## Background
A purchasing body for public universities runs parcel rounds on campuses and in the side streets around them. Its drivers spend most of the round waiting at doors. It will tender for a driverless, cabless electric delivery vehicle from which recipients collect their own parcels. Its depots already run small 72 V carts.

## Goals
- Carry 200 kg and at least 0.35 m³ of parcels, single ones up to 300 × 400 × 800 mm.
- Let a recipient at the right-hand kerb reach only part of the load. Staff must be able to open it without power.
- Run at 20 km/h with 3.5 kW of rated traction power. Climb 6% without time limit and start on 15%.
- Cover 30 km in a five-hour round, then recharge within 8 hours from a 230 V, 10 A socket.
- Detect people all round, also close to the front corners, and show a short text to those ahead.
- Stop laden from full speed within 6 m, also when the 72 V supply or the data link fails.
- At a creep, stop when its front or rear end is pushed with no more than 250 N. Let bystanders stop it by hand.

## Constraints
- 100 vehicles a year.
- Price up to €35,000 each; tooling for body and frame up to €150,000 in all.
- At most 2.5 m long, 1.6 m wide and 2.1 m high, and 550 kg empty.
- Turning circle between kerbs up to 7 m.
- Ground clearance of 100 mm laden; speed humps 50 mm high taken at full speed.
- 72 V traction supply, so that depot training and test gear carry over.
- Outdoor use in rain, −10 to 40 °C.
- Damaged outer panels come off with hand tools, and two people can push a dead vehicle.

**Design reasoning**

## What the round asks of the chassis

I size for the heaviest case allowed: 550 kg empty plus 200 kg of parcels, or 7.36 kN, 1.84 kN a wheel.

- 6% climb with 1.5% rolling resistance: 0.075 × 7,358 = 552 N, or 141 N m on 255 mm tyres.
- Start on 15%: 0.165 × 7,358 = 1,214 N, or 310 N m.
- Stop in 6 m, 0.3 s of it reaction: 3.6 m/s², about 170 N m of braking a wheel.

## Where parcels, pack and wheels go

| Choice | Taken | Alternative | Why it loses |
|---|---|---|---|
| Structure | Welded steel frame, unstressed skins | Glass-fibre shell | Large moulds and hand lay-up; a scrape damages structure |
| Pack | Low between the axles | On the deck | Lifts 65 kg by 0.45 m, and the lockers with it |
| Load space | Two lockers, a kerb-side door each | One hold | Every recipient reaches everything |
| Drive | One motor on a rigid rear axle | Two hub motors, 155 N m each at start | Two controllers and two parking brakes |
| Front wheels | Double wishbones | Rigid beam | A 60 mm beam at axle height, dropping 30 mm, strikes the lower rails |

Wheelbase is 1,260 mm and track 910 mm. The pack slides out on the kerb side, with the electrical tray above it. The lockers stand above the deck, between a computer bay in front and a charger bay behind. Each is 466 mm wide, 451 mm high and 937 mm deep. The doorways are 375 × 450 mm; the sprung bolt leaves 355 mm clear.

## One motor, 11.9 to 1

The bought axle reduces by 50/14 × 70/21 = 11.9. The motor gives 16 N m rated and 38 N m peak. At 90% efficiency that is 171 and 407 N m at the wheels, against 141 and 310 needed. At 20 km/h the motor is past its rated-torque speed and power decides: 3,500 × 0.9 / 5.56 = 567 N. With some 30 N of air drag the 6% climb needs 582 N, so it is taken at about 19.5 km/h.

The motor's 35 N m spring brake holds 416 N m at the wheels. A lever reached from under the left sill latches it off for pushing.

## Steering at standstill

Two tyres scrubbing on dry ground need about 41 N m each (friction 0.7, 2 bar). At full lock the inner wheel's steering lever shrinks to 53 mm and the outer one's is 113 mm, so the rack needs 41 / 0.053 + 41 / 0.113 = 1.14 kN. On a 17 mm pinion radius that is 19 N m; the gear gives 25 rated and 43 peak.

Rack travel of ±50 mm turns the inner wheel 33° and the outer 25°. The outer steering axis runs at 1,260 / sin 25° = 2.98 m. With wheel offset and half a tyre, the radius is 3.1 m.

The stub axle is 30 mm at its bearing. A side force of 0.7 × 1.84 kN at the tyre, with a threefold vertical load, bends it with 390 N m: about 150 MPa before the fillet's notch effect and load transfer. A notch factor of 1.8 and twice the load on one wheel make that 540 MPa, against the 650 MPa yield of 42CrMo4 tempered at this size. Its fatigue life is still to be calculated.

## Humps

Front springs are 88 N/mm and rear ones 29 N/mm, each damper with a polyurethane buffer. I estimate that a laden 50 mm hump at full speed takes 27 of the front dampers' 28 mm and puts 5.3 kN into each rear one. The rear damper hangs 420 mm behind the last upright that stands on the lower rails, so the 60 × 40 mm upper rail sees about 2.2 kN m. On the 7.5 cm³ of a 2.5 mm wall that would be about 290 MPa, against 355 MPa yield: too much for humps that return on every round. The rail's 4 mm wall gives 10.5 cm³ and about 210 MPa. Weight behind the upright relieves it, but this is the first place to strain-gauge. The fatigue life of its welds has to be worked out.

## Ends that feel a push

Nothing hard joins the nose and tail skins to the frame. Each is bonded to two normally closed contact strips in sponge and steadied by two soft pads. The lower strip follows a steel beam bent round the corners. The headlamps ride in the nose skin, so a push on them counts too.

The strips lie in one stop loop with five stop buttons, the remote receiver and a watchdog. When the loop opens, the contactor drops and both brakes go on, by wire alone. The hydraulic brake unit hangs on the 13.8 V converter and on a buffer battery, so losing 72 V does not disable it.

Two lidars on arms cover the front corners and a third stands on a roof mast. A stereo camera, a rear camera and ultrasonic probes add to them. An LED display sits behind the front window.

## Making a hundred a year

Injection tools for the large skins would use up the tooling budget. Formed sheet and welded stock need cheaper tools, and a bought axle avoids gearbox tooling.

| Pieces | Material | Process | What it asks of the shape |
|---|---|---|---|
| Frames | S355 box section | Sawn, jig-drilled, welded, powder coated | Mostly square cuts; sleeves where bolts clamp |
| Large skins, roof | ABS, 3 mm | Vacuum formed, routed | Draft; bonded brackets, no bosses |
| Skirts, battery hatch | ABS | Laser cut | Flat |
| Deck, lockers, battery bay | Aluminium 5052-H32 | Laser cut, bent | Lapped joints, clinch nuts |
| Wishbones, links | S355 | Sawn, milled, welded | Seats bored after welding |
| Stub axles | 42CrMo4 | Turned, tempered, ground | Round, with a bearing fillet |
| Steering housing | Aluminium 6061-T6 | Milled | Bores from above and from both ends |
| Rack, pinion | 42CrMo4 | Teeth cut, hardened, ground | Straight teeth |
| Camera pod, arm covers, arch feet | PA12 | Laser sintered | Hollow, no tool |
| Board cases, lamp bezels | PC-ABS, ASA | Injection moulded | Small tools, draft |
| Brake discs | Cast iron | Sand cast, turned | Machined all over |

The roof is fixed under the camera pod. Over 1.27 m, 40 K moves it about 4 mm against the steel (80 × 10⁻⁶ per K), so its rear screws allow 7 mm.

Bought: axle, motor, steering and brake units, dampers, wheels, pack, most of the electronics, lamps, locks and hinges.

## Looms and hoses

Supply looms run along the left upper rail, signal looms and the parking brake's cable along the right. They leave the closed battery bay through grommets. The rear brakes' hoses run in clips, and each axle has its own circuit. The arm lidars' leads pass through the hollow arms.

## Build and depot work

Weld and coat the frames. Fit the steering gear, front corners, then the rear axle. Close the battery bay and slide in pack and tray. Add deck, upper frame, lockers and display, then arms, nose, tail and wheels. Sides, roof, mast, box ends and doors come last.

Most panels unscrew or unclip; the front window and the arch covers are bonded on. One screw frees each left skirt, behind which lie the fuses and the buffer battery.

## Check against the brief

| Target | Verdict |
|---|---|
| 200 kg; 0.35 m³; parcel size | Met: 100 kg a locker, 0.39 m³, 355 × 450 mm opening; three times the load at mid-span bends the two 89 mm floor bearers with about 65 MPa, against 160 MPa yield |
| Separate access, opening without power | Met: two locks with key cylinders |
| 20 km/h, 3.5 kW, 6%, 15% | Met by calculation; 6% is climbed at about 19.5 km/h |
| 30 km in 5 h | To be tested: 5 h × 0.4 kW for electronics and 140 N × 30 km at 75% efficiency take 3.6 of 6 kWh, before hills and stops |
| Recharge in 8 h | Met above 0 °C: about 6 h at 1 kW. LiFePO4 cells must not be charged in frost, so the pack needs a heater, which the model lacks |
| Detection all round | To be tested |
| Text to those ahead | Met in size: 608 × 128 mm of LEDs; legibility in sun through the window to be tested |
| Stop in 6 m | To be tested, also with the data link cut, when the watchdog's delay has to fit in the 0.3 s; missed, with over 7 m, if 72 V fails after the buffer battery has |
| 250 N push | Missed at the lidar arms; nose and tail to be tested: estimated 60 to 235 N, highest at the tail's lower lip; hood and box have no sensing, to be settled with the buyer |
| Stop by hand | Met: two buttons at the tail, one on the box front and one on each side, as people ahead or in the street cannot reach those at tail and kerb |
| Price, tooling | Not costed; prices of bought units and tools have to be gathered before release |
| Length, width, height | Met: 2.24, 1.39 and 1.84 m |
| 550 kg | To be weighed: estimated 458 kg |
| 7 m turning circle | Met: 6.2 m |
| 100 mm clearance laden | Met: 144 mm empty, about 120 laden |
| 50 mm hump | To be tested: 1 mm of front travel left, and the life of the upper rail's welds not worked out |
| 72 V | Met |
| Rain, −10 to 40 °C | To be tested |
| Panels off by hand | Partly missed: the front window and the arch covers must be cut free, and the roof comes off only with arch and mast. Window and arch covers need screws and sponge seals in place of glue; where the screws find room beside the display and the mast's cable has to be worked out |
| Pushing | To be tested: the lever frees the parking brake, and springs drive the brake unit's screw back once it sleeps or has no current; a self-locking screw would keep all four brakes on |

Still open: hood and box, which stand behind nose and tail, have no contact sensing. The buyer must be asked whether a push there counts as one on the vehicle's ends; if so, they need contact strips too. The strips protect only at a creep.

The lidar arms have no contact sensing either, and reach 50 mm ahead of the nose at a small child's head height. A strip on the arm would miss a push on the lidar above it, so each arm needs a sprung joint that gives way to either below 250 N and opens the stop loop. Whether the joint keeps the lidar's aim over humps has to be tested. If converter and buffer battery both fail, only the spring brake is left, and braking alone takes 7 m: 1,630 N / 750 kg = 2.2 m/s². So the stop loop must open as soon as either source fails, while the other still brakes, and the buffer needs a load test before each round. Both feed one 12 V line, on which each hides the loss of the other, so how to watch and load them singly has to be worked out.

The arms' sprung joints, the pack's heater, the watch on the two sources, and the screws and seals of window and arch covers are not in the model yet. All of them have to be before release.

design.py (build123d, millimetres) builds the pieces and their assembly, and ends with product, the parts list, where each made piece names the folder of its shop programs. Its other words: bodies: what moves as one, the first standing still; joins: how the copies of a body hold; joints: a tree, each at 0 in the pose drawn; stops: copies that meet at the end of a range; loops: pins that close a linkage; couples: gears, screws, belts and cables; rolls: how it runs on the floor; springs: their two ends; order: each copy with the way it comes from, and how far; show: about six seconds of the product at work; along: threaded on before the wire is fixed; bends: pressed aside as the other moves; carries: the load of its use; yearly: how many are made in a year; spec: the ratings, loads, sizes and flows of such a product; drives: what moves each axis; tools: tool points with their payload; unit: two parts of one bought reducer or screw; harnesses: wires and cables with their ends, holds and runs, cut to length. Part 1 of 7:

FILE: design.py
"""Driverless delivery vehicle. x: to its left, y: rearward from the front axle, z: up."""
import math
from collections import defaultdict, namedtuple
from contextlib import contextmanager
from functools import cache

from build123d import *


# ---- Wheels
WHEELBASE, TRACK, TYRE_R, TYRE_W, TREAD_BLOCKS = 1260, 910, 255, 155, 48  # 155/50 R14
MID, WHEEL_X, AXLE_Z = WHEELBASE / 2, TRACK / 2, TYRE_R
RIM_R, RIM_LIP, RIM_W, RIM_OFFSET, PETALS = 177.8, 195, 127, 35, 7  # 14 x 5J ET35
STUD_CIRCLE, SPIGOT, WHEEL_NAVE, NUT_SEAT = 100, 56, 18, 21  # 4 x 100 hub pattern with 60 degree cone seats

WALL, GAP, GLUE_LINE = 3, 3, 0.08
SEAM_X, BOX_X, NOSE_X, TAIL_X = 357, 520, 533, 510
SILL_Z, BUMPER_Z, WAIST_Z, BAND_Z0, BAND_Z1 = 212, 635, 705, 766, 912
# Rows: z and y at the front seam, depth of the recess, crown; z, x and y where the corner ends, its fullness, the side's widening; rounding.
NOSE_ROWS = [
    (190, -428, 0, 24, 190, 527, -300, 0.78, 7, 0),
    (240, -456, 0, 20, 236, NOSE_X, -305, 0.86, 7, 14),
    (272, -464, 0, 18, 266, NOSE_X, -305, 0.9, 7, 8),
    (352, -472, 44, 16, 340, NOSE_X, -305, 0.9, 7, 7),
    (374, -473, 46, 16, 360, NOSE_X, -305, 0.9, 7, 5),
    (383, -473, 54, 16, 369, NOSE_X, -305, 0.9, 7, 5),
    (462, -477, 54, 16, 440, NOSE_X, -300, 0.9, 7, 10),
    (490, -477, 0, 13, 465, NOSE_X, -295, 0.9, 7, 9),
    (618, -466, 0, 24, 578, NOSE_X, -265, 0.82, 7, 8),
    (632, -453, 0, 24, 594, NOSE_X, -255, 0.8, 7, 5),
    (662, -450, 0, 22, 630, NOSE_X, -240, 0.76, 7, 10),
    (682, -428, 0, 26, 655, 526, -220, 0.7, 4, 10),
    (738, -362, 0, 34, 725, 528, -160, 0.62, 2, 28),
    (790, -280, 0, 42, 790, 514, -100, 0.54, 0, 0),
]
TAIL_ROWS = [
    (190, -385, 0, 24, 190, 504, -230, 0.7, 30, 0),
    (250, -410, 0, 22, 246, TAIL_X, -240, 0.72, 30, 14),
    (385, -416, 0, 22, 375, TAIL_X, -240, 0.72, 30, 8),
    (410, -417, 20, 22, 400, TAIL_X, -240, 0.72, 30, 8),
    (555, -417, 20, 22, 540, TAIL_X, -240, 0.72, 30, 8),
    (580, -416, 0, 22, 565, TAIL_X, -240, 0.72, 30, 8),
    (650, -414, 0, 24, 640, TAIL_X, -230, 0.7, 30, 20),
    (725, -285, 0, 40, 725, 482, -150, 0.5, 33, 0),
]
BOX_Y, TUCK_Y, CORNER_Y, REAR_CORNER_Y, BOX_CROWN, BOX_FULL, BAND_INSET = -333, -306, -105, -30, 40, 0.56, 6
BOX_FRONT_ROWS = [(z, y, 0, BOX_CROWN, z, BOX_X, CORNER_Y, BOX_FULL, 0, r) for z, y, r in ((680, TUCK_Y, 0), (905, TUCK_Y, 8), (955, BOX_Y, 35), (1430, BOX_Y, 0))]
BOX_REAR_ROWS = [(z, y, 0, BOX_CROWN, z, BOX_X, end, BOX_FULL, 0, r) for z, y, end, r in ((680, TUCK_Y, 60, 0), (980, BOX_Y, REAR_CORNER_Y, 100), (1430, BOX_Y, REAR_CORNER_Y, 0))]
BAND_ROWS = [(z, TUCK_Y + BAND_INSET, 0, BOX_CROWN, z, BOX_X - BAND_INSET, CORNER_Y, BOX_FULL, 0, 0) for z in (700, 950)]
BAND_LOW, BAND_HIGH, BAND_BACK = 730, 922, 110  # the band's edges behind its neighbours
FLARE_END, FENDER_END, TAIL_SEAM = 305, 358, -170
# Trim lines as seen from the side: y, z and a corner radius.
WHEEL_ARCH = [(-296, SILL_Z, 35), (-268, 440, 300), (-205, 586, 110), (235, 586, 90), (288, 450, 200), (280, SILL_Z)]
BUMPER_SEAM = [(-385, BUMPER_Z, 100), (-212, 568)]
FENDER_TOP = [(85, BAND_Z0), (255, 752, 60), (335, WAIST_Z)]
BAND_END = [(-190, BAND_Z1, 1000), (15, 896, 50), (85, BAND_Z0 + GAP)]
CREST_Y, CREST_Z, CREST_R, EAVE_SLOPE, EAVE, EAVE_R = 250, 1414, 2400, 0.1, 48, 13
CROWN_X, CROWN_Y0, CROWN_Y1, CROWN_Z, CROWN_SLOPE, SCOOP = 250, 130, 1250, 1526, 0.08, 15
CROWN_TILT, CROWN_NORMAL, CROWN_AHEAD = math.degrees(math.atan(CROWN_SLOPE)), Vector(0, CROWN_SLOPE, 1).normalized(), Vector(0, -1, CROWN_SLOPE).normalized()
LAMP_X, LAMP_Y, LAMP_Z, LAMP_D, BEZEL_D, LAMP_DEPTH, LAMP_SCREW_R = 400, -463, 387, 178, 192, 75, 62  # 7 inch round lamp
LAMP_LENSES = [(0, -30, 30), (0, 40, 21), (-49, 8, 15), (49, 8, 15)]
PROBE_X, PROBE_Z, PROBE_D, PROBE_BODY = 270, 534, 19, 15
TAIL_LAMP_X, TAIL_LAMP_Z, TAIL_LAMP_D, TAIL_LAMP_BODY, TAIL_PROBES, TAIL_PROBE_Z = 280, 482, 108, 101.6, (-280, -95, 95, 280), 320
STOP_X, STOP_Z, STOP_HOLE, SIDE_STOP_Y, REAR_CAMERA_Z, INLET_Z, KEY_X = 230, 1130, 22.3, 40, 1200, 1100, -110  # 22 mm panel buttons
FRONT_SCREW_Z, PANEL_WASHER, CUSHION, CUSHION_GIVE = 1313, 22, 2, 0.05
ROOF_FIXINGS, ROOF_SPACER, ROOF_SHOULDER = {"Roof": (15, 28), "Rear roof": (22, 44)}, 8, WALL + 2 * CUSHION
DOOR_Y0, DOOR_Y1, DOOR_Z0, DOOR_Z1, DOOR_LAP, DOOR_T, DOOR_SWING = 200, 575, 785, 1235, 12, 3, 100  # kerb side
SEAL_W, SEAL_T, SEAL_PRESS, LENS_GAP, POD_GAP, FOAM_SQUEEZE = 8, 4, 0.45, 2, 2, 1 / 3  # foam seals as fitted
HINGE_X, HINGE_Y, HINGE_Z, HINGE_HOLES, HINGE_BLOCK, HINGE_BOSS = 532, 180, (860, 1160), (-18, 31, 14), (40, 30, 44), 10
LOCK_Z, LOCK_THROW, LOCK_BOLT_D, LOCK_REACH, KEEPER_Y, KEEPER_HOLE = 1010, 11, 12, 58, 561, 18
BARREL_D, BARREL_Z, BARREL_HOLE = 15, 12, 20  # the lock's key cylinder
GUARD, GUARD_W, GUARD_WALL, GUARD_EARS = [(15, 0), (118, 0), (88, 37, 10), (15, 37)], 50, 3, (40, 33)
LOCKER_MOUTH, LOCKER_BACK, LOCKER_W, LOCKER_H, LOCKER_WALL, LOCKER_LEDGE, FLOOR_T, CEILING_T, FLOOR_LIP = -515, 425, 460, 460, 2, 28, 3, 1.5, 50
WALL_X, WALL_SCREWS, LEDGE_SCREWS, COLLAR_W, LOCK_GROMMET = 492, (-200, 200), (-390, -130, 130, 390), 8, (-400, 10, 16)
JOIST_Y, JOIST_T, JOIST_FOOT, JOIST_TOP = 64, 1.5, 45, 24  # the two bearers under each floor

# ---- Roof gear and sensor arms
POD_SIDE = [(-160, 1440), (271, 1440), (247, 1553), (180, 1574), (-15, 1574)]
POD_FRONT, POD_WALL = [(160, 1430), (98, 1592)], 2
POD_MOUTH = [(138, 1420), (82, 1560, 8)]
POD_SEAM, POD_SEAM_W, POD_SEAM_DEPTH = 16, 2.5, 0.6
POD_TOP, POD_FACE, CAMERA_Z, CAMERA_BASE, LENS_D, AERIAL_Y, AERIAL_D = POD_SIDE[-1][1], -35, 1526, 120, 22, 115, 126
CAMERA_FACE, CAMERA_EARS, POD_SCREWS = (160, 34), (50, 40, 32), [(x, y) for x in (90, -90) for y in (140, 210)]
CAMERA_Y = POD_FACE + POD_WALL + LENS_GAP
CAMERA_STAY_Y, CAMERA_ARM_L, CAMERA_ARM_Z, POD_PLATE_SIZE = CAMERA_Y + CAMERA_EARS[1], 140, 175, (210, 94)
ARCH_Y, ARCH_DEPTH, ARCH_FOOT_Z, ARCH_LEG_X = 750, 156, 1468, 448
ARCH_CABLE_Y, CORE_GROMMET_X = 795, 447
ARCH_FACE = [(0, 1656, 5000), (348, 1648, 110), (502, 1466, 30), (502, 1425), (396, 1425), (396, 1498, 30), (315, 1558, 120), (0, 1570, 4000)]
ARCH_SECTION = [(0, 0), (61, 3.3), (66.5, 5.5), (76, 13.3), (ARCH_DEPTH / 2, 17.5)]  # depth from the parting, and inset: draft, then the chamfer
CORE_D, CORE_WALL, CORE_BEND, CORE_KNEE_Z, CORE_SHOULDER_X, CORE_Z, PLUG_H = 25, 2, 65, 1480, 335, 1606, 30
MAST_D, MAST_WALL, MAST_NECK, MAST_BORE, MAST_Z0, MAST_FLANGE = 130, 3, 100, 64, 1662, 144
MAST_Z1, MAST_CAP, MAST_SCREW, MAST_FOOT_SCREW, MAST_PLATE_T = 1760, 8, 40, 29, 5
DOWELS, DOWEL_D, DOWEL_PROUD = {"Dowel": 20, "Arm dowel": 28}, 4, 4
LIDAR_D, LIDAR_H, LIDAR_X, LIDAR_Y, LIDAR_Z, LIDAR_PINS, LIDAR_CABLE_D = 103, 72, 636, -481, 814, 30, 5.4
ARM_Z0, ARM_SPLIT, ARM_Z1, ARM_WALL = 780, 806, 825, 2.5
ARM_PLAN = [(372, -240), (474, -478, 45), (684, -561, 56), (704, -435, 56), (556, -394, 30), (531, -162)]
ARM_TONGUE, ARM_JOINT = [(520, 0), (537, 8), (578, 8), (595, 0)], 0.3  # the covers' seam steps up on the front face
ARM_NOTCH, ARM_NOTCH_DEPTH = [(440, -462), (484, -443), (530, -471), (516, -520), (450, -505)], 8
ARM_CORE = [(415, -70, 5), (415, -300, 30), (492, -452, 30), (670, -540, 38), (682, -450, 38), (535, -408, 30), (475, -290, 30), (475, -70, 5)]
ARM_CORE_Z, ARM_CORE_T, ARM_BOLTS, ARM_SCREWS = 790, 8, (430, 460), [(448, -335), (510, -440), (570, -468)]
ARM_WINDOW = [(-286, 784, 6), (-212, 784, 6), (-212, 816, 6), (-286, 816, 6)]

# ---- Frames
RAIL_X, RAIL_W, RAIL_H, LOW_Z, HIGH_Z = 150, 40, 60, 180, 590
FLOOR_Z, DECK_Z, DECK_T = LOW_Z + RAIL_H / 2, HIGH_Z + RAIL_H / 2 + RAIL_W, 3
NOSE_Y, TAIL_Y, LINK_BEAM_Y, END_BEAMS, BUMPER_BEAM_Z = -330, 1620, 940, (-420, 1620), 265
BEARERS = (-130, 130, MID, WHEELBASE - 130, WHEELBASE + 130)
BAY_Y0, BAY_Y1, SLIDE, SLIDE_T, SLIDE_L, TRAY_Z, TRAY_T = 380, 880, 50, 4, 990, 425, 3
TUBE, POST_X, SPUR_X, POST_Y, END_Y, CARRIERS = 30, 480, 330, BEARERS[1:4], (-275, WHEELBASE + 275), (-190, -90)
BASE_Z, TOP_Z, WAIST_RAIL_Z = DECK_Z + DECK_T + TUBE / 2, 1265, 1005
DECK_PLAN = [(340, -438, 20), (470, -350, 100), (505, -200, 100), (505, 1300, 100), (470, 1520, 100), (340, 1638, 20)]  # short of the panels: the box drains outside its sills
GROMMET_D = 32
GROMMETS = {"nose": (-90, -230, 6), "supply": (90, -230, 9), "tail": (-90, 1470, 8), "charge": (90, 1470, 12), "lock 1": (-420, 570, 4), "lock 2": (-420, 690, 4)}  # place and bore
PLATE_Z0, PLATE_Z1, PLATE_T = 230, 520, 3
PLATE_EDGE = [(215, PLATE_Z0), (215, 400), (330, 400), (370, 460), (505, 460), (505, PLATE_Z1)]  # clear of the bumper beam's end, and of the headlamp as it gives way
EDGE_BREAK = 0.3  # at 45 degrees, on the sheet edges and tube ends that a hand can reach
SLEEVE_D, SLEEVE_WALL, STAY_D, TAB_T = 13, 2, 16, 4
POD_FOOT = Vector(CAMERA_EARS[0], POST_Y[0], TOP_Z + TUBE / 2)
BATTERY, PACK_BOLT_X, SLIDE_Y = (700, 486, 175), 300, {1: BAY_Y0 + 29, -1: BAY_Y1 - 29}
BAY_T, BAY_X, BAY_FLANGE, BAY_SCREWS, BAY_END_SCREW, BAY_NOTCH = 1.5, (RAIL_X + RAIL_W / 2 + 1, BOX_X - WALL - 2), 24, (200, 400), 95, (8, 52)
BAY_PORTS = {  # where the looms leave the battery bay: x, z and the grommet's bore
    "Bay front": {"steering": (100, 526, 12), "brake": (100, 572, 10), "deck": (100, 614, 9), "nose": (-100, 590, 10)},
    "Bay back": {"motor": (90, 495, 16), "charge": (100, 608, 12), "encoder": (15, 510, 6), "parking": (-40, 510, 6), "tail": (-100, 603, 12)},
}
BAY_HOLES = {6: GROMMET_D, 9: GROMMET_D, 10: GROMMET_D, 12: 40, 16: 63}  # by bore; each passes the plugs of its loom
# Each bumper's skin floats on two contact strips: the lower one runs from wheel arch to wheel arch, the upper one along the end beam
CONTACTS, TOP_CONTACTS = ("Nose contact", "Tail contact"), ("Nose top contact", "Tail top contact")
FEELER_Z, TOP_FEELER_Z, FEELER_H, FEELER_WRAP = 252, 592, 18, 200
FEELER_RAIL_L, FEELER_SCREWS, FEELER_NOTCH = 600, (-230, -90, 90, 230), (50, 7)
BEAM_BEND, BEAM_WINGS = 120, {"Bumper beam": (60, 60), "Tail beam": (30, 95)}  # both ends are bent round the skin's corners: the angle, and the straight after it
FLOAT_PAD_T, LAMP_BEAD, BOND_SINK = 20, (8, 10), 0.2  # the sponge that steadies each wing, and the bead that holds each lamp's bezel in the skin

# ---- Suspension, steering and brakes
EYE, EYE_L, BUSH_D, BUSH_CORE, BUSH_L = 40, 30, 32, 16, 36  # 7 mm of rubber inside a 1 mm shell
CLEVIS_REACH, CLEVIS_T, CLEVIS_BEND, CLEVIS_PLAY = 27, 3, 6, 0.6  # the bolt springs the ears across this play onto the bush's core
CLEVIS_GAP = BUSH_L + CLEVIS_PLAY
CLEVISES = {"Clevis": (36, 14), "Rail clevis": (50, 20)}  # width and corner radius. The forks on the main rails span the rail's face and are welded at its corners
PIVOT_X, PIVOT_SPAN, CASTER, UPPER_Z = RAIL_X + RAIL_W / 2 + CLEVIS_REACH, 150, 6, 355
LOWER_BALL, UPPER_BALL, TIE_BALL = (400, -CASTER, LOW_Z), (372, CASTER, UPPER_Z), (349, 108, 260)
BALL_R, BALL_SHANK, BALL_COLLAR, JAM_NUT_H = 11, 27, 24, 8  # the tie rods' joints
SWIVEL_R, SWIVEL_D, SWIVEL_RISE, TAPER_D, TAPER, LUG_T = 15, 42, 32, 20, 1 / 8, 15  # the wishbones' joints, with 1:8 taper studs
APEX, APEX_HEAD, APEX_L, APEX_WELD, LEG_W = 30, 54, 69, 48, 20
WEB_X, WEB_T, CALIPER_Y, CALIPER_Z = 420, 10, -92, 28
HUB_X0, HUB_FLANGE, HUB_X1, HUB_END, BEARING_X, BEARING_W, WASHER_T = 438, 474, 484, 502, 444, 37, 6
BEARING_BORE, BEARING_D, SPINDLE_ROOT, SPINDLE_SHOULDER, SPINDLE_FILLET, SPINDLE_END, COTTER_X, COTTER_D = 30, 60, 32, 42, 2.5, 516, 509, 4
DISC_D, DISC_X, DISC_T = 190, 452, 8
DAMPER_X, SEAT_T, REAR_DAMPER_Y = 295, 10, WHEELBASE + 80
DAMPER_Z = LOW_Z + APEX / 2 + SEAT_T + CLEVIS_REACH
DAMPER_EYE, DAMPER_EYE_L, DAMPER_BORE = 32, 22, 22  # seat of an ISO 12240 spherical bearing GE12
DAMPER_L = math.hypot(DAMPER_X - PIVOT_X, HIGH_Z - DAMPER_Z)
SPRING_D, SPRING_L, SPRING_SEAT, BUFFER_H, BUFFER_GIVE = 70, 182, 153, 40, 27  # the buffer gives two thirds of its height before the piston reaches its end
Coil = namedtuple("Coil", "wire turns free bump rebound")
COILS = {"Front": Coil(11, 8, 207, 28, 16), "Rear": Coil(9, 10, 217, 50, 26)}  # 88 and 29 N/mm, each with 9 mm of preload at full droop
ROLL_BAR_D, ROLL_BAR_BEND, ROLL_BAR_Y, ROLL_BAR_FLAT, ROLL_BAR_BOLTS = 18, 36, 1022, (1085, 1225), (1100, 1210)
LINK_X, LINK_Z, LINK_Y = 295, (AXLE_Z - 70, AXLE_Z + 70), LINK_BEAM_Y + RAIL_W / 2 + CLEVIS_REACH
PANHARD_Y, PANHARD_X = WHEELBASE + 155, (RAIL_X - RAIL_W / 2 - CLEVIS_REACH, -325)
MOTOR_RISE, GEAR_R, GEARBOX_X = 29, (14, 50, 21, 70), (-120, -40)  # 50/14 x 70/21 = 11.9:1
RACK_Y, RACK_Z, RACK_D, RACK_L, RACK_TRAVEL, RACK_PITCH_LINE, RACK_GAPS, INNER_BALL_X = 100, 260, 22, 320, 50, 7, 21, 185
MODULE, PINION_TEETH, BACKLASH = 2, 17, 0.15
PINION_R = MODULE * PINION_TEETH / 2
PINION_Y = RACK_Y - RACK_PITCH_LINE - PINION_R
HOUSING_H, HOUSING_X, HOUSING_BORE, RACK_BUSH_D, RACK_BUSH_L, RACK_BUSH_FLANGE = 90, 102, 24, 28, 20, 8
BREATHER_W, BREATHER_DEPTH = 3, 1  # a groove along the top of each rack bush lets the air pass from one gaiter to the other
HOUSING_PLAN = [(32, -32, 20), (32, 2, 12), (HOUSING_X, 2), (HOUSING_X, 46)]
BUSH_FIT, HUB_FIT, BEARING_FIT = 0.06, 0.04, 0.01  # interference of the rack's bushes, of the wheel bearing in P7, and of the pinion's bearings on k5 and in N7
EYE_FIT, SWIVEL_FIT, DAMPER_FIT = 0.08, 0.08, 0.02  # interference of the pivot bushes' steel shells, of the wishbones' joints and of the dampers' bearings
HOUSING_SEATS = [(42 - BEARING_FIT, 78), (40, 21), (32 - BEARING_FIT, 12), (24, 0)]  # bores on the pinion's axis, and their floors
PINION_STEPS = [(15 + BEARING_FIT, 12), (20, 21), (38, 36), (25, 64), (20 + BEARING_FIT, 78), (16, 90), (0, 122)]  # diameters, and where each starts
KEY, KEY_L, KEY_Z = 5, 20, 107  # DIN 6885

# Box sections: width, height, wall, length, mitres at the two ends.
Tube = namedtuple("Tube", "w h wall length start end", defaults=(0, 0))


def leg_line(ball):
    """From a wishbone's eye to its apex block, in plan."""
    return Vector(PIVOT_X + EYE / 2, PIVOT_SPAN), Vector(ball[0] - APEX_WELD, APEX / 2)


def leg_tube(ball, height, wall):
    a, b = leg_line(ball)
    splay = math.degrees(math.atan2(a.Y - b.Y, b.X - a.X))
    return Tube(LEG_W, height, wall, (b - a).length, splay, splay - 90)


INNER_SPAN = 2 * RAIL_X - RAIL_W
TUBES = {
    "Lower rail": Tube(RAIL_W, RAIL_H, 2.5, LINK_BEAM_Y - RAIL_W / 2 - NOSE_Y),
    "Upper rail": Tube(RAIL_W, RAIL_H, 4, END_BEAMS[1] - END_BEAMS[0] + RAIL_W),
    "Upright": Tube(RAIL_W, RAIL_W, 2, HIGH_Z - LOW_Z - RAIL_H),
    "Cross tie": Tube(RAIL_W, RAIL_W, 2, INNER_SPAN),
    "Link beam": Tube(RAIL_W, RAIL_W, 3, 660),
    "Brace": Tube(TUBE, TUBE, 2, INNER_SPAN * math.sqrt(2), 45, 45),
    "Deck bearer": Tube(RAIL_W, RAIL_W, 2, 990),
    "End beam": Tube(RAIL_W, RAIL_W, 2, 680),
    "Bumper beam": Tube(RAIL_W, RAIL_W, 2, 710),  # between its bends
    "Tail beam": Tube(RAIL_W, RAIL_W, 2, FEELER_RAIL_L),  # between its bends
    "Bumper stub": Tube(TUBE, TUBE, 2, NOSE_Y - PLATE_T - END_BEAMS[0] - RAIL_W / 2),
    "Sill rail": Tube(TUBE, TUBE, 2, POST_Y[2] - POST_Y[0] + TUBE),
    "Cant rail": Tube(TUBE, TUBE, 2, 1380),
    "Cross rail": Tube(TUBE, TUBE, 2, 2 * POST_X - TUBE),
    "Arch rail": Tube(TUBE, TUBE, 2, 2 * POST_X - TUBE),
    "Spur rail": Tube(TUBE, TUBE, 2, POST_Y[0] - END_Y[0] - TUBE),
    "End rail": Tube(TUBE, TUBE, 2, 2 * SPUR_X + TUBE),
    "Waist rail": Tube(TUBE, TUBE, 2, 2 * SPUR_X - TUBE),
    "Side post": Tube(TUBE, TUBE, 2, TOP_Z - BASE_Z - TUBE),
    "End post": Tube(TUBE, TUBE, 2, TOP_Z - BASE_Z - TUBE),
    "Carrier stub": Tube(TUBE, TUBE, 2, ARM_CORE_Z - BASE_Z - 1.5 * TUBE),
    "Arm carrier": Tube(TUBE, TUBE, 2, 2 * POST_X),
    "Pod post": Tube(TUBE, TUBE, 2, (Vector(0, CROWN_Y0, CROWN_Z) - POD_FOOT).dot(CROWN_NORMAL) - WALL - TAB_T, CROWN_TILT),
    "Camera arm": Tube(25, 25, 2, CAMERA_ARM_L),
    "Lower leg": leg_tube(LOWER_BALL, APEX, 2.5),
    "Upper leg": leg_tube(UPPER_BALL, LEG_W, 2),
    "Trailing link": Tube(25, 25, 2, WHEELBASE - LINK_Y - EYE),
    "Lower link": Tube(25, 25, 2, WHEELBASE - LINK_Y - EYE),
    "Lateral rod": Tube(25, 25, 2, PANHARD_X[0] - PANHARD_X[1] - EYE),
}

# Folded sheet: the outside of the section (x, z), thickness, inner radius, width, radius of the blank's corners.
Fold = namedtuple("Fold", "line t radius width corner")
BRACKET_SLOT, BRACKET_HOLE, CLINCH_HOLE, PAD, PAD_SQUEEZE = (14, 60), 15, 6.4, (40, 24, 5), 1
# Each bracket's leg is raked to lie along its panel. Rake, foot, leg, and the place of a clinch nut where it has no slot.
Bracket = namedtuple("Bracket", "rake foot leg nut", defaults=(68, 30, None))
BRACKETS = {"Panel bracket": Bracket(0), "Wing bracket": Bracket(7, 52, nut=38), "Fender bracket": Bracket(19), "Corner bracket": Bracket(-15), "Raked bracket": Bracket(25, leg=32), "Hood bracket": Bracket(47, 90, 84, 78)}
CLIP_BALL, CLIP_STUD, CLIP_REACH = 8, 10, 16
LINER, LINER_X = [(-295, 390), (-295, 115), (-180, 0), (180, 0), (295, 115), (295, 390)], (370, 438)
LINER_CROP = (0, 0, 0, 19, 42, 42)  # at each corner of its section, the rear liner's edge follows the skin in by so much
LOCKER_SIDE = [(-LOCKER_H / 2, LOCKER_LEDGE), (-LOCKER_H / 2, 0), (LOCKER_H / 2, 0), (LOCKER_H / 2, LOCKER_LEDGE)]
JOIST_Z = BASE_Z + TUBE / 2
JOIST_H = LOCK_Z - LOCKER_H / 2 + LOCKER_WALL - JOIST_Z
FOLDS = {
    **{piece: Fold([(side * (CLEVIS_GAP / 2 + CLEVIS_T), (CLEVIS_REACH + 15) * tip) for side, tip in ((-1, 1), (-1, 0), (1, 0), (1, 1))], CLEVIS_T, CLEVIS_BEND, *blank) for piece, blank in CLEVISES.items()},
    **{piece: Fold([(-foot, 0), (0, 0), tuple(Vector(0, leg).rotate(Axis.Z, rake))[:2]], 2, 2, PAD[0], 3) for piece, (rake, foot, leg, _) in BRACKETS.items()},
    "Panel tab": Fold([(-105, 0), (0, 0), (0, 80)], 2, 2, 60, 5),
    "Door keeper": Fold([(-28, 0), (0, 0), (0, 55)], 3, 3, 30, 3),
    "Door pull": Fold([(-28, 0), (0, 0), (12, 12)], 2, 2, 60, 5),
    **dict.fromkeys(("Bulkhead", "Divider"), Fold(LOCKER_SIDE, LOCKER_WALL, 2, 2 * WALL_X, 3)),
    "Locker floor": Fold([(LOCKER_MOUTH, 0), (LOCKER_BACK, 0), (LOCKER_BACK, FLOOR_LIP)], FLOOR_T, 4, LOCKER_W, 3),
    "Floor bearer": Fold([(0, JOIST_FOOT), (0, 0), (JOIST_H, 0), (JOIST_H, JOIST_TOP)], JOIST_T, 2, 2 * WALL_X, 3),
    "Locker ceiling": Fold([(LOCKER_MOUTH, 0), (LOCKER_BACK + CEILING_T, 0), (LOCKER_BACK + CEILING_T, LOCKER_H - 30)], CEILING_T, 2, LOCKER_W, 3),
    "Electrical tray": Fold([(-400, 22), (-400, 0), (475, 0), (475, 22)], TRAY_T, 4, 486, 3),
    "Bay wall": Fold([(FLOOR_Z, 0), (DECK_Z, 0), (DECK_Z, BAY_FLANGE)], BAY_T, 2, BAY_X[1] - INNER_SPAN / 2, 3),
    **dict.fromkeys(BAY_PORTS, Fold([(LOW_Z - RAIL_H / 2, 0), (DECK_Z, 0), (DECK_Z, BAY_FLANGE)], BAY_T, 2, INNER_SPAN - 3, 3)),
    "Strip rail": Fold([(-32, 0), (0, 0), (0, 36)], BAY_T, 2, FEELER_RAIL_L, 3),
    "Front liner": Fold(LINER, 2, 2, 310, 5),
    **dict.fromkeys(("Rear liner left", "Rear liner right"), Fold(LINER, 2, 2, 186, 5)),
}

# Bought electrical units: size, and their sockets (name, place, -1 in front or 1 behind, plug)
Unit = namedtuple("Unit", "size sockets finned", defaults=(True,))
UNITS = {
    "Contactor box": Unit((220, 110, 80), [("battery", -65, 1, "heavy-duty 2"), ("charger", 30, 1, "Deutsch DTP 2"), ("converter", 80, 1, "Deutsch DTP 2"), ("coil", -20, -1, "Superseal 2"), ("drive", 65, -1, "heavy-duty 2")], False),
    "Motor controller": Unit((210, 130, 100), [("supply", -60, -1, "heavy-duty 2"), ("bus", 20, -1, "Deutsch 8"), ("brake", -45, 1, "Deutsch 2"), ("encoder", 10, 1, "M12 8"), ("phases", 70, 1, "M40 3")]),
    "Converter": Unit((150, 110, 95), [("in", 0, 1, "Deutsch DTP 2"), ("out", 0, -1, "M23 6")]),
    "Buffer battery": Unit((104, 157, 100), [("poles", 0, -1, "Deutsch DTP 4")], False),
    "Charger": Unit((200, 110, 70), [("interlock", 80, -1, "Superseal 2"), ("mains", 25, -1, "M12 power 4"), ("out", -50, -1, "Deutsch DTP 2")]),
    "Receiver": Unit((70, 50, 35), [("link", 0, -1, "Superseal 5")], False),
    "Sounder": Unit((60, 50, 45), [("link", 0, -1, "Deutsch 2")], False),
    "Computer": Unit((220, 150, 75), [("rear", -90, -1, "SMA"), ("stereo", -55, -1, "USB-C"), ("bus", -20, -1, "M12 4"), ("power", 15, -1, "Deutsch 2"), ("inertial", 50, -1, "M12 4"), ("net", 88, -1, "RJ45")]),
    "Router": Unit((170, 100, 44), [("net", -66, -1, "RJ45"), ("right", -34, -1, "M12 8"), ("roof", -2, -1, "M12 8"), ("power", 30, -1, "Deutsch 2"), ("left", 64, -1, "M12 8")], False),
    "Inertial unit": Unit((80, 90, 40), [("data", -18, -1, "M12 4"), ("aerial", 20, -1, "SMA")], False),
}
# Every socket: where it stands on its piece, the way it faces, its plug.
PORTS = {
    **{piece: {name: ((x, side * d / 2, 0.6 * h), (0, side, 0), plug) for name, x, side, plug in sockets} for piece, ((_, d, h), sockets, _) in UNITS.items()},
    "Battery": {"power": ((-BATTERY[0] / 2, 130, 110), (-1, 0, 0), "heavy-duty 2"), "bus": ((-BATTERY[0] / 2, -130, 110), (-1, 0, 0), "M12 4")},
    "Motor stator": {"phases": ((45, 88, 130), (1, 0, 0), "M40 3"), "encoder": ((45, 88, 75), (1, 0, 0), "M12 8"), "brake": ((45, 88, 40), (1, 0, 0), "Deutsch 2")},
    "Steering motor": {"power": ((54, -125, 66), (0, 0, 1), "M23 4"), "bus": ((10, -125, 66), (0, 0, 1), "Deutsch 6")},
    "Brake unit": {"power": ((45, 0, 80), (1, 0, 0), "Deutsch DTP 2"), "bus": ((-45, 0, 80), (-1, 0, 0), "Deutsch 6")},
    "Display": {"power": ((95, 0, 90), (0, 1, 0), "Deutsch 2"), "bus": ((-95, 0, 90), (0, 1, 0), "Superseal 2")},
    "Lock": {"link": ((14, 0, 25), (1, 0, 0), "M8 4")},
    "Mast socket": {"link": ((0, 0, -14), (0, 0, -1), "M12 8"), "lidar": ((0, 0, 3), (0, 0, 1), "M12 8")},
    **dict.fromkeys(CONTACTS, {"link": ((0, -11, FEELER_H), (0, 0, 1), "Superseal 2")}),
    **dict.fromkeys(TOP_CONTACTS, {"link": ((0, -11, 0), (0, 0, -1), "Superseal 2")}),
    "Stereo camera": {"link": ((0, 28, 0), (0, 1, 0), "USB-C")},
    **{piece: {"link": ((0, 0, -depth), (0, 0, -1), plug)} for piece, depth, plug in (
        ("Headlamp", LAMP_DEPTH, "Deutsch 4"), ("Tail lamp", 22, "Deutsch 6"), ("Probe", 24, "M8 3"), ("Stop button", 45, "M12 4"), ("Key switch", 35, "M8 3"),
        ("Rear camera", 28, "SMA"), ("Charging inlet", 25, "M12 power 4"), ("Aerial", 2, "SMA"))},
}
SOCKET_OUT, EAR, EAR_T = 8, 16, 3
SOCKET_SIZES = {"heavy-duty": (76, 45), "Superseal": (24, 17), "Superseal 5": (36, 17), "M8": (10, 10), "M12": (16, 16), "M23": (26, 26), "M40": (44, 44), "SMA": (9, 9), "USB-C": (15, 10), "RJ45": (18, 17),
                **{f"Deutsch {pins}": (wide, 20) for pins, wide in ((2, 20), (4, 20), (6, 24), (8, 29), (24, 65), (40, 101))}, "Deutsch DTP 2": (18, 26), "Deutsch DTP 4": (25, 26)}
# Each board lies in a sealed case, whose lid presses on the flange seals of its headers. A header: its plug, its place, and how it is turned.
BOARD, BOARD_T, BOARD_HOLES, BOARD_Z = (180, 120), 1.6, (168, 108), 11
CASE_H, CASE_WALL, CASE_RIM, CASE_SEAL, CASE_GAP, CASE_DRAFT, CASE_SCREWS, LID_T, LID_SCREWS = 35, 2.5, 14, 4, 2, 1, (101, 36), 2, (45, 71)
CASE_FILLET, GATE_WELL_D, GATE_WELL_DEPTH, GATE_WELL_RAMP = CASE_WALL / 2, 12, 1, 3  # the well keeps the gate's scar off the tray
HEADERS = {
    "Chassis": {"J1": ("Deutsch 4", 66, 0, 90), "J2": ("Deutsch 24", -25, -44, 0), "J3": ("Deutsch 40", 15, 44, 0), "J4": ("Deutsch 24", -72, 8, 90)},
    "Power": {"J1": ("M23 6", 60, 28, 0), "J2": ("Deutsch DTP 4", 60, -22, 0), "J3": ("M23 4", -60, -42, 90), "J4": ("Deutsch DTP 2", -60, -10, 90),
              "J5": ("Deutsch 6", -60, 18, 0), "J6": ("Deutsch 4", -60, 46, 0)},  # no two alike, so that no plug fits another's place
}
HEADER_GRIDS = {"Deutsch": (4.45, 9.1, 1.8), "Deutsch DTP": (6.7, 10.9, 2.7)}  # pitch along and between the two rows, and hole
M23_PINS = 11, 2.3  # pitch circle and hole
FUSE_X, FUSE_WINDOW = -14, (46, 102)
DISPLAY = (608, 14, 128)
HOSE_D, HOSE_LIFT, CLIP_FOOT, CALIPER_PORT = 6, 4, 11, (WEB_X - 4, -120, 0)


# ---- Sketch and surface tools

def outline(corners):
    """A flat face through corners (x, y), rounded where a corner is (x, y, radius)."""
    points, ends = [Vector(*c[:2]) for c in corners], []
    for k, corner in enumerate(corners):
        here = points[k]
        if len(corner) < 3 or not corner[2]:
            ends.append([here])
            continue
        back, on = (points[k - 1] - here).normalized(), (points[(k + 1) % len(points)] - here).normalized()
        half, r = math.radians(back.get_angle(on)) / 2, corner[2]
        ends.append([here + back * (r / math.tan(half)), here + (back + on).normalized() * (r / math.sin(half) - r), here + on * (r / math.tan(half))])
    edges = []
    for end, following in zip(ends, ends[1:] + ends[:1]):
        edges += [Edge.make_three_point_arc(*end)] if len(end) == 3 else []
        edges += [Edge.make_line(end[-1], following[0])] if (end[-1] - following[0]).length > 1e-6 else []
    face = Face(Wire(edges))
    return face if face.normal_at().Z > 0 else -face


def both_sides(half):
    """The corners of a symmetric outline from those of its right half."""
    return [*half, *((-c[0], *c[1:]) for c in reversed(half) if c[0])]


def shifted(corners, dx=0, dy=0):
    return [(c[0] + dx, c[1] + dy, *c[2:]) for c in corners]


def inset(corners, by):
    """The corners of an outline drawn in by a distance."""
    points = [Vector(*c[:2]) for c in corners]
    turn = math.copysign(1, sum(a.cross(b).Z for a, b in zip(points, points[1:] + points[:1])))
    moved = []
    for k, corner in enumerate(corners):
        before, after = (points[k] - points[k - 1]).normalized(), (points[(k + 1) % len(points)] - points[k]).normalized()
        here = points[k] + Vector(0, 0, turn).cross(before + after) * (by / (1 + before.dot(after)))
        moved.append((here.X, here.Y, *(r - by * math.copysign(1, before.cross(after).Z * turn) for r in corner[2:])))
    return moved


def oblong(x0, x1, y0, y1, radius=0):
    return [(x0, y0, radius), (x1, y0, radius), (x1, y1, radius), (x0, y1, radius)]


def bezier(poles, t):
    while len(poles) > 1:
        poles = [[p + (q - p) * t for p, q in zip(a, b)] for a, b in zip(poles, poles[1:])]
    return poles[0]


def ease(t):
    t = min(max(t, 0), 1)
    return t * t * (3 - 2 * t)


def row_at(rows, v):
    """The row at v on a profile of straights (from even v) and rounded corners (from odd v)."""
    def toward(k, other):
        a, b = rows[k], rows[other]
        return bezier([a, b], a[-1] / math.hypot(b[0] - a[0], b[1] + b[2] - a[1] - a[2]))
    span = min(max(int(v), 0), 2 * len(rows) - 4)
    k = (span + 1) // 2
    return bezier([toward(k, k - 1), rows[k], toward(k, k + 1)] if span % 2 else [toward(k, k + 1), toward(k + 1, k)], v - span)


def corner_at(u, y_seam, crown, x_side, y_side, full, splay=0):
    """The plan of an end: its crowned face from the middle (u = 0) to the seam (1), then its corner (to 4)."""
    if u <= 1:
        return SEAM_X * u, y_seam - crown * (1 - u * u)
    out, back = (x_side - SEAM_X) * full, (y_side - y_seam) * (0.22 + full / 2)
    return bezier([(SEAM_X, y_seam), (SEAM_X + out, y_seam + out * 2 * crown / SEAM_X), (x_side - back * splay, y_side - back), (x_side, y_side)], (u - 1) / 3)


def face_y(rows, x, z):
    """Where the crowned face of an end lies, on a straight of its profile."""
    below, above = next((a, b) for a, b in zip(rows, rows[1:]) if b[0] > z)
    _, y_seam, recess, crown, *_ = bezier([below, above], (z - below[0]) / (above[0] - below[0]))
    return y_seam + recess - crown * (1 - (x / SEAM_X) ** 2)


def face_normal(rows, x, z):
    return Vector(face_y(rows, x + 0.5, z) - face_y(rows, x - 0.5, z), -1, face_y(rows, x, z + 0.5) - face_y(rows, x, z - 0.5)).normalized()


def lower_skin(rows):
    """An end of the lower body. Past u = 4 come the flared side, its blend into the flank (5 to 6) and the flank."""
    def skin(u, v):
        z, y_seam, recess, crown, z_side, x_side, y_side, full, taper, _ = row_at(rows, v)
        w, side = abs(u), FLARE_END - y_side
        if w <= 4:
            x, y = corner_at(w, y_seam, crown, x_side, y_side, full, 3 * taper / side)
        elif w <= 5:
            x, y = x_side + taper * (1 - (5 - w) ** 3), y_side + side * (w - 4)
        else:
            x, y = BOX_X + (x_side + taper - BOX_X) * ease(6 - w), FLARE_END + (FENDER_END - 5 - FLARE_END) * (w - 5)
        return Vector(math.copysign(x, u), y + recess * ease((3 - w) / 1.5), z + (z_side - z) * ease((w - 2) / 2))
    return skin


def box_skin(rows):
    """An end of the box or the waist band; from u = 4 to 5 the flat flank."""
    def skin(u, v):
        z, y_seam, _, crown, _, x_side, y_side, full, _, _ = row_at(rows, v)
        w = abs(u)
        x, y = corner_at(w, y_seam, crown, x_side, y_side, full) if w <= 4 else (x_side, y_side + (MID + 25 - y_side) * (w - 4))
        return Vector(math.copysign(x, u), y, z)
    return skin


nose_skin, front_fender_skin = lower_skin(NOSE_ROWS), lower_skin([row for row in NOSE_ROWS if not row[2]])
tail_skin, rear_fender_skin = lower_skin(TAIL_ROWS), lower_skin([row for row in TAIL_ROWS if not row[2]])
front_skin, rear_skin, band_skin = box_skin(BOX_FRONT_ROWS), box_skin(BOX_REAR_ROWS), box_skin(BAND_ROWS)


def eave_z(y):
    """Height of the seam under the roof."""
    away, blend = abs(y - CREST_Y), CREST_R * EAVE_SLOPE
    return CREST_Z - EAVE_SLOPE * (away if away > blend else (away * away / blend + blend) / 2)


def crown_z(y):
    return CROWN_Z - CROWN_SLOPE * (y - CROWN_Y0)


EAVE_LINE = [(-400, eave_z(BOX_Y)), (BOX_Y, eave_z(BOX_Y)), (CREST_Y, CREST_Z, CREST_R), (WHEELBASE - BOX_Y, eave_z(WHEELBASE - BOX_Y)), (WHEELBASE + 400, eave_z(WHEELBASE - BOX_Y))]


def roof_skin(u, v):
    """The roof: u runs round it from the front (0 to 28), v up its skirt (0 to 1), over its edge (2) and up its slope to the flat crown (4)."""
    u %= 28
    w = min(u % 14, 14 - u % 14)
    rear = 7 < u < 21
    end = REAR_CORNER_Y if rear else CORNER_Y
    x, y = corner_at(w, BOX_Y, BOX_CROWN, BOX_X, end, BOX_FULL) if w <= 4 else (BOX_X, end + (MID - end) * (w - 4) / 3)
    x, y = x if u < 14 else -x, WHEELBASE - y if rear else y
    top_y = (CROWN_Y0 + CROWN_Y1) / 2 + (y - MID) * (CROWN_Y1 - CROWN_Y0) / 2 / (MID - BOX_Y + BOX_CROWN)
    top = Vector(x * CROWN_X / BOX_X, top_y, crown_z(top_y))
    seam = Vector(x, y, eave_z(y))
    up = Vector(top.X - x, top.Y - y).normalized() * 0.055 + Vector(0, 0, 1)
    edge = seam + up * EAVE
    knee = edge + (top - edge) * 0.8
    knee = Vector(knee.X, knee.Y, crown_z(knee.Y))
    slope = (edge + knee) / 2 - Vector(0, 0, 0 if rear else SCOOP * ease(1 - w))
    over = edge + (slope - edge).normalized() * EAVE_R
    if v <= 1:
        return Vector(*bezier([seam - up * 20, edge - up * EAVE_R], v))
    return Vector(*(bezier([edge - up * EAVE_R, edge, over], v - 1) if v <= 2 else bezier([over, slope, knee, top], v / 2 - 1)))


def net(skin, us, vs, depth):
    """Poles of the cubic patches between the stations us and vs, at a depth under the skin."""
    def thirds(stations):
        return [a + (b - a) * k / 3 for a, b in zip(stations, stations[1:]) for k in range(3)] + [stations[-1]]

    def under(u, v, step=1e-5):
        return skin(u, v) - ((skin(u + step, v) - skin(u - step, v)).normalized().cross((skin(u, v + step) - skin(u, v - step)).normalized())).normalized() * depth

    def poles(q):
        p = list(q)
        for k in range(0, len(q) - 1, 3):
            p[k + 1] = (q[k + 1] * 18 - q[k] * 5 - q[k + 2] * 9 + q[k + 3] * 2) / 6
            p[k + 2] = (q[k + 2] * 18 - q[k + 3] * 5 - q[k + 1] * 9 + q[k] * 2) / 6
        return p
    return [poles(column) for column in zip(*(poles([under(u, v) for u in thirds(us)]) for v in thirds(vs)))]


def patches(poles):
    return [Face.make_bezier_surface([column[j:j + 4] for column in poles[i:i + 4]]) for i in range(0, len(poles) - 1, 3) for j in range(0, len(poles[0]) - 1, 3)]


def curves(chain):
    return [chain[k:k + 4] for k in range(0, len(chain) - 1, 3)]


def rim(poles):
    return curves([c[0] for c in poles] + poles[-1][1:] + [c[-1] for c in poles[-2::-1]] + poles[0][-2::-1])


def lid(edges):
    return Face(Wire([Edge.make_bezier(*edge) for edge in edges]))


def sewn(faces):
    return Solid(Shell(faces)).fix()


def layer(outer, inner):
    return sewn(patches(outer) + patches(inner) + [Face.make_bezier_surface([a, b]) for a, b in zip(rim(outer), rim(inner))])


def panel(skin, us, vs):
    """A part of a skin, thickened inward to the wall."""
    return layer(net(skin, us, vs, 0), net(skin, us, vs, WALL))


def behind(skin, us, vs, depth):
    """The room against the inside of an end's skin, to a depth along y."""
    inside = net(skin, us, vs, WALL - BOND_SINK)
    return layer(inside, [[pole + Vector(0, depth) for pole in column] for column in inside])


@cache
def roof_body(depth=0, wall=None, skin=roof_skin):
    """The roof at a depth under its skin: solid down to a level base, or a shell of that wall."""
    stations = list(range(29)), list(range(5))
    nets = [net(skin, *stations, d) for d in ([depth, depth + wall] if wall else [depth])]
    hem = curves([column[0] for column in nets[0]])
    base = curves([column[0] for column in nets[1]]) if wall else [[Vector(p.X * 1.012, MID + (p.Y - MID) * 1.006, 1230) for p in edge] for edge in hem]
    faces = [face for poles in nets for face in [*patches(poles), lid(curves([column[-1] for column in poles]))]]
    return sewn(faces + [Face.make_bezier_surface([a, b]) for a, b in zip(hem, base)] + ([] if wall else [lid(base)]))


# ---- Features that many pieces share

Bore = namedtuple("Bore", "at way d depth tapped")
HOLES = defaultdict(list)  # by piece; each screw of the layout below drills the pieces that it holds
FROM_BASE = (Align.CENTER, Align.CENTER, Align.MIN)
LEFT, BACK, UP = Vector(1, 0, 0), Vector(0, 1, 0), Vector(0, 0, 1)


def seat(at, z=UP, x=None):
    """The place whose z axis points along z and whose x axis along x."""
    z = Vector(z).normalized()
    x = Vector(x) if x is not None else LEFT if abs(z.X) < 0.9 else BACK
    return Location(Plane(at, x_dir=x - z * x.dot(z), z_dir=z))


def rod(at, way, d, length, mode=Mode.ADD):
    with Locations(seat(at, way)):
        Cylinder(d / 2, length, align=FROM_BASE, mode=mode)


def bore(at, way, d, depth):
    rod(at, way, d, depth, Mode.SUBTRACT)


def block(x0, x1, y0, y1, z0, z1, mode=Mode.ADD):
    with Locations(((x0 + x1) / 2, (y0 + y1) / 2, (z0 + z1) / 2)):
        Box(abs(x1 - x0), abs(y1 - y0), abs(z1 - z0), mode=mode)


def screw_holes(piece):
    if HOLES[piece]:
        add([Solid.make_cylinder(h.d / 2, h.depth, Plane(h.at, z_dir=h.way)) for h in HOLES[piece]], mode=Mode.SUBTRACT)


def turned(profile, piece=None):
    """A body of revolution about z, from corners (radius, z)."""
    with BuildPart() as part:
        with BuildSketch(Plane.XZ):
            add(outline(profile))
        revolve(axis=Axis.Z)
        screw_holes(piece)
    return part.part


def ring(outer, inner, z0, z1):
    return turned(oblong(inner / 2, outer / 2, z0, z1))


def plate(piece, corners, thickness, rounds=(), windows=()):
    """Flat sheet with round holes (x, y, diameter), windows and its screw holes."""
    with BuildPart() as part:
        with BuildSketch():
            add(outline(corners))
            for x, y, d in rounds:
                with Locations((x, y)):
                    Circle(d / 2, mode=Mode.SUBTRACT)
            for window in windows:
                add(outline(window), mode=Mode.SUBTRACT)
        extrude(amount=thickness)
        screw_holes(piece)
    return part.part


def folded(piece):
    """Sheet folded to its section in FOLDS."""
    line, t, radius, width, corner = FOLDS[piece]
    tips = [Vector(*line[0]), Vector(*line[-1])]
    inward = [UP.cross(Vector(*b) - Vector(*a)).normalized() * t for a, b in (line[:2], line[-2:])]
    outer = [line[0], *((*c, radius + t) for c in line[1:-1]), line[-1]]
    inner = [tuple(tips[0] + inward[0])[:2], *inset(outer, t)[1:-1], tuple(tips[1] + inward[1])[:2]]
    with BuildPart() as part:
        with BuildSketch(Plane.XZ):
            add(outline(outer + inner[::-1]))
        extrude(amount=width / 2, both=True)
        fillet([e for e in part.edges() if any((Vector(e.center().X, e.center().Z) - tip - n / 2).length < 0.01 for tip, n in zip(tips, inward))], corner)
        screw_holes(piece)
    return part.part


def tube(piece):
    """A length of box section along z."""
    w, h, wall, length, start, end = TUBES[piece]
    with BuildPart() as part:
        with BuildSketch(Plane.XY.offset(-w)):
            RectangleRounded(w, h, 1.5 * wall)
            RectangleRounded(w - 2 * wall, h - 2 * wall, 0.5 * wall, mode=Mode.SUBTRACT)
        extrude(amount=length + 2 * w)
        split(bisect_by=Plane((0, 0, 0), z_dir=(-math.tan(math.radians(start)), 0, 1)), keep=Keep.TOP)
        split(bisect_by=Plane((0, 0, length), z_dir=(-math.tan(math.radians(end)), 0, 1)), keep=Keep.BOTTOM)
        screw_holes(piece)
    return part.part


def deburred_tube(piece):
    """A box section whose ends a hand can reach."""
    with BuildPart() as part:
        add(tube(piece))
        chamfer(part.faces().filter_by(Plane.XY).edges(), EDGE_BREAK)
    return part.part


def other_hand(shape, piece=None):
    with BuildPart() as part:
        add(shape.mirror(Plane.YZ))
        screw_holes(piece)
    return part.part


# ---- Body panels. Those of the tail are drawn facing forward, and turned round in the layout.

CORNER = [1, 1.5, 2, 2.5, 3, 4]
WRAP = [-4.3, *(-u for u in CORNER[::-1]), *CORNER, 4.3]

BUMPER_SKIN, TAIL_SKIN = (nose_skin, WRAP, range(20)), (tail_skin, WRAP, range(14))
HOOD_SKIN = nose_skin, [-1.15, -1, 1, 1.15], [14.8, *range(15, 26)]
FRONT_FENDER_SKIN = front_fender_skin, [0.94, 1, 2, 3, 4, 5, 6, 6.5], range(18)
REAR_FENDER_SKIN = rear_fender_skin, [4, 5, 6, 6.5], range(10)
END_STATIONS, SIDE_STATIONS = [-1.2, -1, 1, 1.2], [0.94, 1, 2, 3, 4, 5]
BOX_FRONT_SKIN, SIDE_FRONT_SKIN = (front_skin, END_STATIONS, range(6)), (front_skin, SIDE_STATIONS, range(6))
BOX_REAR_SKIN, SIDE_REAR_SKIN = (rear_skin, END_STATIONS, range(4)), (rear_skin, SIDE_STATIONS, range(4))
WINDOW_SKIN, BAND_CORNER_SKIN = (band_skin, END_STATIONS, range(2)), (band_skin, [*SIDE_STATIONS[:-1], 4.35], range(2))
FLANK_SKIN = lambda u, v: Vector(BOX_X, MID * u, WAIST_Z * v), [1], range(2)

AHEAD = -520
BUMPER_TRIM = [(AHEAD, SILL_Z), *WHEEL_ARCH[:2], *shifted(BUMPER_SEAM[::-1], 0, -GAP / 2), (AHEAD, BUMPER_Z - GAP / 2)]
FENDER_LEG = [*WHEEL_ARCH[3:], (FENDER_END, SILL_Z), (FENDER_END, WAIST_Z)]
FRONT_FENDER_TRIM = [(AHEAD, BUMPER_Z + GAP / 2), *shifted(BUMPER_SEAM, 0, GAP / 2), (-165, *WHEEL_ARCH[2][1:]), *FENDER_LEG, (*FENDER_TOP[2], 8), *FENDER_TOP[1::-1], (AHEAD, BAND_Z0)]
TAIL_TRIM = [(AHEAD, SILL_Z), *WHEEL_ARCH[:2], (*WHEEL_ARCH[2][:2], 45), (TAIL_SEAM, WHEEL_ARCH[2][1]), (TAIL_SEAM, WAIST_Z), (AHEAD, WAIST_Z)]
REAR_FENDER_TRIM = [(TAIL_SEAM + GAP, WHEEL_ARCH[2][1]), *FENDER_LEG, (TAIL_SEAM + GAP, WAIST_Z)]
SIDE_EDGE = [(MID - GAP / 2, WAIST_Z + GAP), (MID - GAP / 2, eave_z(MID) - GAP)]
SIDE_FRONT_TRIM = [(-400, BAND_Z1), *BAND_END, *shifted(FENDER_TOP[1:], 0, GAP), *SIDE_EDGE, *shifted(EAVE_LINE[2::-1], 0, -GAP)]
SIDE_REAR_TRIM = [(-400, WAIST_Z + GAP), *SIDE_EDGE, *((WHEELBASE - y, z - GAP) for y, z in EAVE_LINE[3:])]
DOORWAY = oblong(DOOR_Y0, DOOR_Y1, DOOR_Z0, DOOR_Z1, 25)
SEAL_WINDOW = shifted(DOORWAY, 0, -LOCK_Z)
BUMPER_HOLES = [(s * x, z, d) for s in (1, -1) for x, z, d in ((LAMP_X, LAMP_Z, BEZEL_D + 3), (PROBE_X, PROBE_Z, PROBE_D))]
TAIL_HOLES = [*((s * TAIL_LAMP_X, TAIL_LAMP_Z, TAIL_LAMP_D) for s in (1, -1)), *((x, TAIL_PROBE_Z, PROBE_D) for x in TAIL_PROBES)]
STRIP_T, STRIP_DEPTHS = 4.2, (0.5, 6.5)  # the sponge in the box's seams
ROOF_HOLES = [(0, 60, 1520, 50), *((s * x, y, z, d + 8) for s in (1, -1) for x, y, z, d in ((ARCH_LEG_X, ARCH_Y, 1431, CORE_D), (CAMERA_EARS[0], CAMERA_STAY_Y, 1509, STAY_D))),
              (-ARCH_LEG_X, ARCH_CABLE_Y, 1427, 26)]


def flank(skin, trim, windows=(), piece=None):
    """A panel that runs from the front seam round the corner, trimmed to an outline seen from the side."""
    with BuildPart() as part:
        add(panel(*skin))
        with BuildSketch(Plane.YZ.offset(SEAM_X + GAP / 2)):
            add(outline(trim))
            for window in windows:
                add(outline(window), mode=Mode.SUBTRACT)
        extrude(amount=250, mode=Mode.INTERSECT)
        screw_holes(piece)
    return part.part


def end_panel(skin, z0, z1, piece=None):
    """A panel between the two seams of an end."""
    with BuildPart() as part:
        add(panel(*skin))
        block(GAP / 2 - SEAM_X, SEAM_X - GAP / 2, AHEAD, 0, z0, z1, Mode.INTERSECT)
        screw_holes(piece)
    return part.part


def wrap_round(skin, trim, holes):
    """A shell that wraps both corners of an end, with holes for its lamps and probes."""
    with BuildPart() as part:
        add(panel(*skin))
        with BuildSketch(Plane.YZ):
            add(outline(trim))
        extrude(amount=600, both=True, mode=Mode.INTERSECT)
        with BuildSketch(Plane.XZ):
            for x, z, d in holes:
                with Locations((x, z)):
                    Circle(d / 2)
        extrude(amount=600, mode=Mode.SUBTRACT)
    return part.part


@cache
def make_bumper():
    return wrap_round(BUMPER_SKIN, BUMPER_TRIM, BUMPER_HOLES)


@cache
def make_tail_shell():
    return wrap_round(TAIL_SKIN, TAIL_TRIM, TAIL_HOLES)


@cache
def make_hood():
    return end_panel(HOOD_SKIN, BUMPER_Z + GAP / 2, BAND_Z0)


@cache
def make_fender_front_left():
    return flank(FRONT_FENDER_SKIN, FRONT_FENDER_TRIM)


@cache
def make_fender_front_right():
    return other_hand(make_fender_front_left())


@cache
def make_fender_rear_right():
    return flank(REAR_FENDER_SKIN, REAR_FENDER_TRIM)


@cache
def make_fender_rear_left():
    return other_hand(make_fender_rear_right())


@cache
def make_box_front():
    return end_panel(BOX_FRONT_SKIN, BAND_Z1, EAVE_LINE[0][1] - GAP, "Box front")


@cache
def make_box_rear():
    return end_panel(BOX_REAR_SKIN, WAIST_Z + GAP, EAVE_LINE[-1][1] - GAP, "Box rear")


@cache
def make_side_front_left():
    return flank(SIDE_FRONT_SKIN, SIDE_FRONT_TRIM, piece="Side front left")


@cache
def make_side_front_right():
    return other_hand(flank(SIDE_FRONT_SKIN, SIDE_FRONT_TRIM, [DOORWAY]), "Side front right")


@cache
def make_side_rear_right():
    return flank(SIDE_REAR_SKIN, SIDE_REAR_TRIM, [DOORWAY], "Side rear right")


@cache
def make_side_rear_left():
    return other_hand(flank(SIDE_REAR_SKIN, SIDE_REAR_TRIM))


@cache
def make_band_window():
    return end_panel(WINDOW_SKIN, BAND_LOW, BAND_HIGH)


@cache
def make_band_corner_left():
    return flank(BAND_CORNER_SKIN, oblong(AHEAD, BAND_BACK, BAND_LOW, BAND_HIGH), [ARM_WINDOW])


@cache
def make_band_corner_right():
    return other_hand(make_band_corner_left())
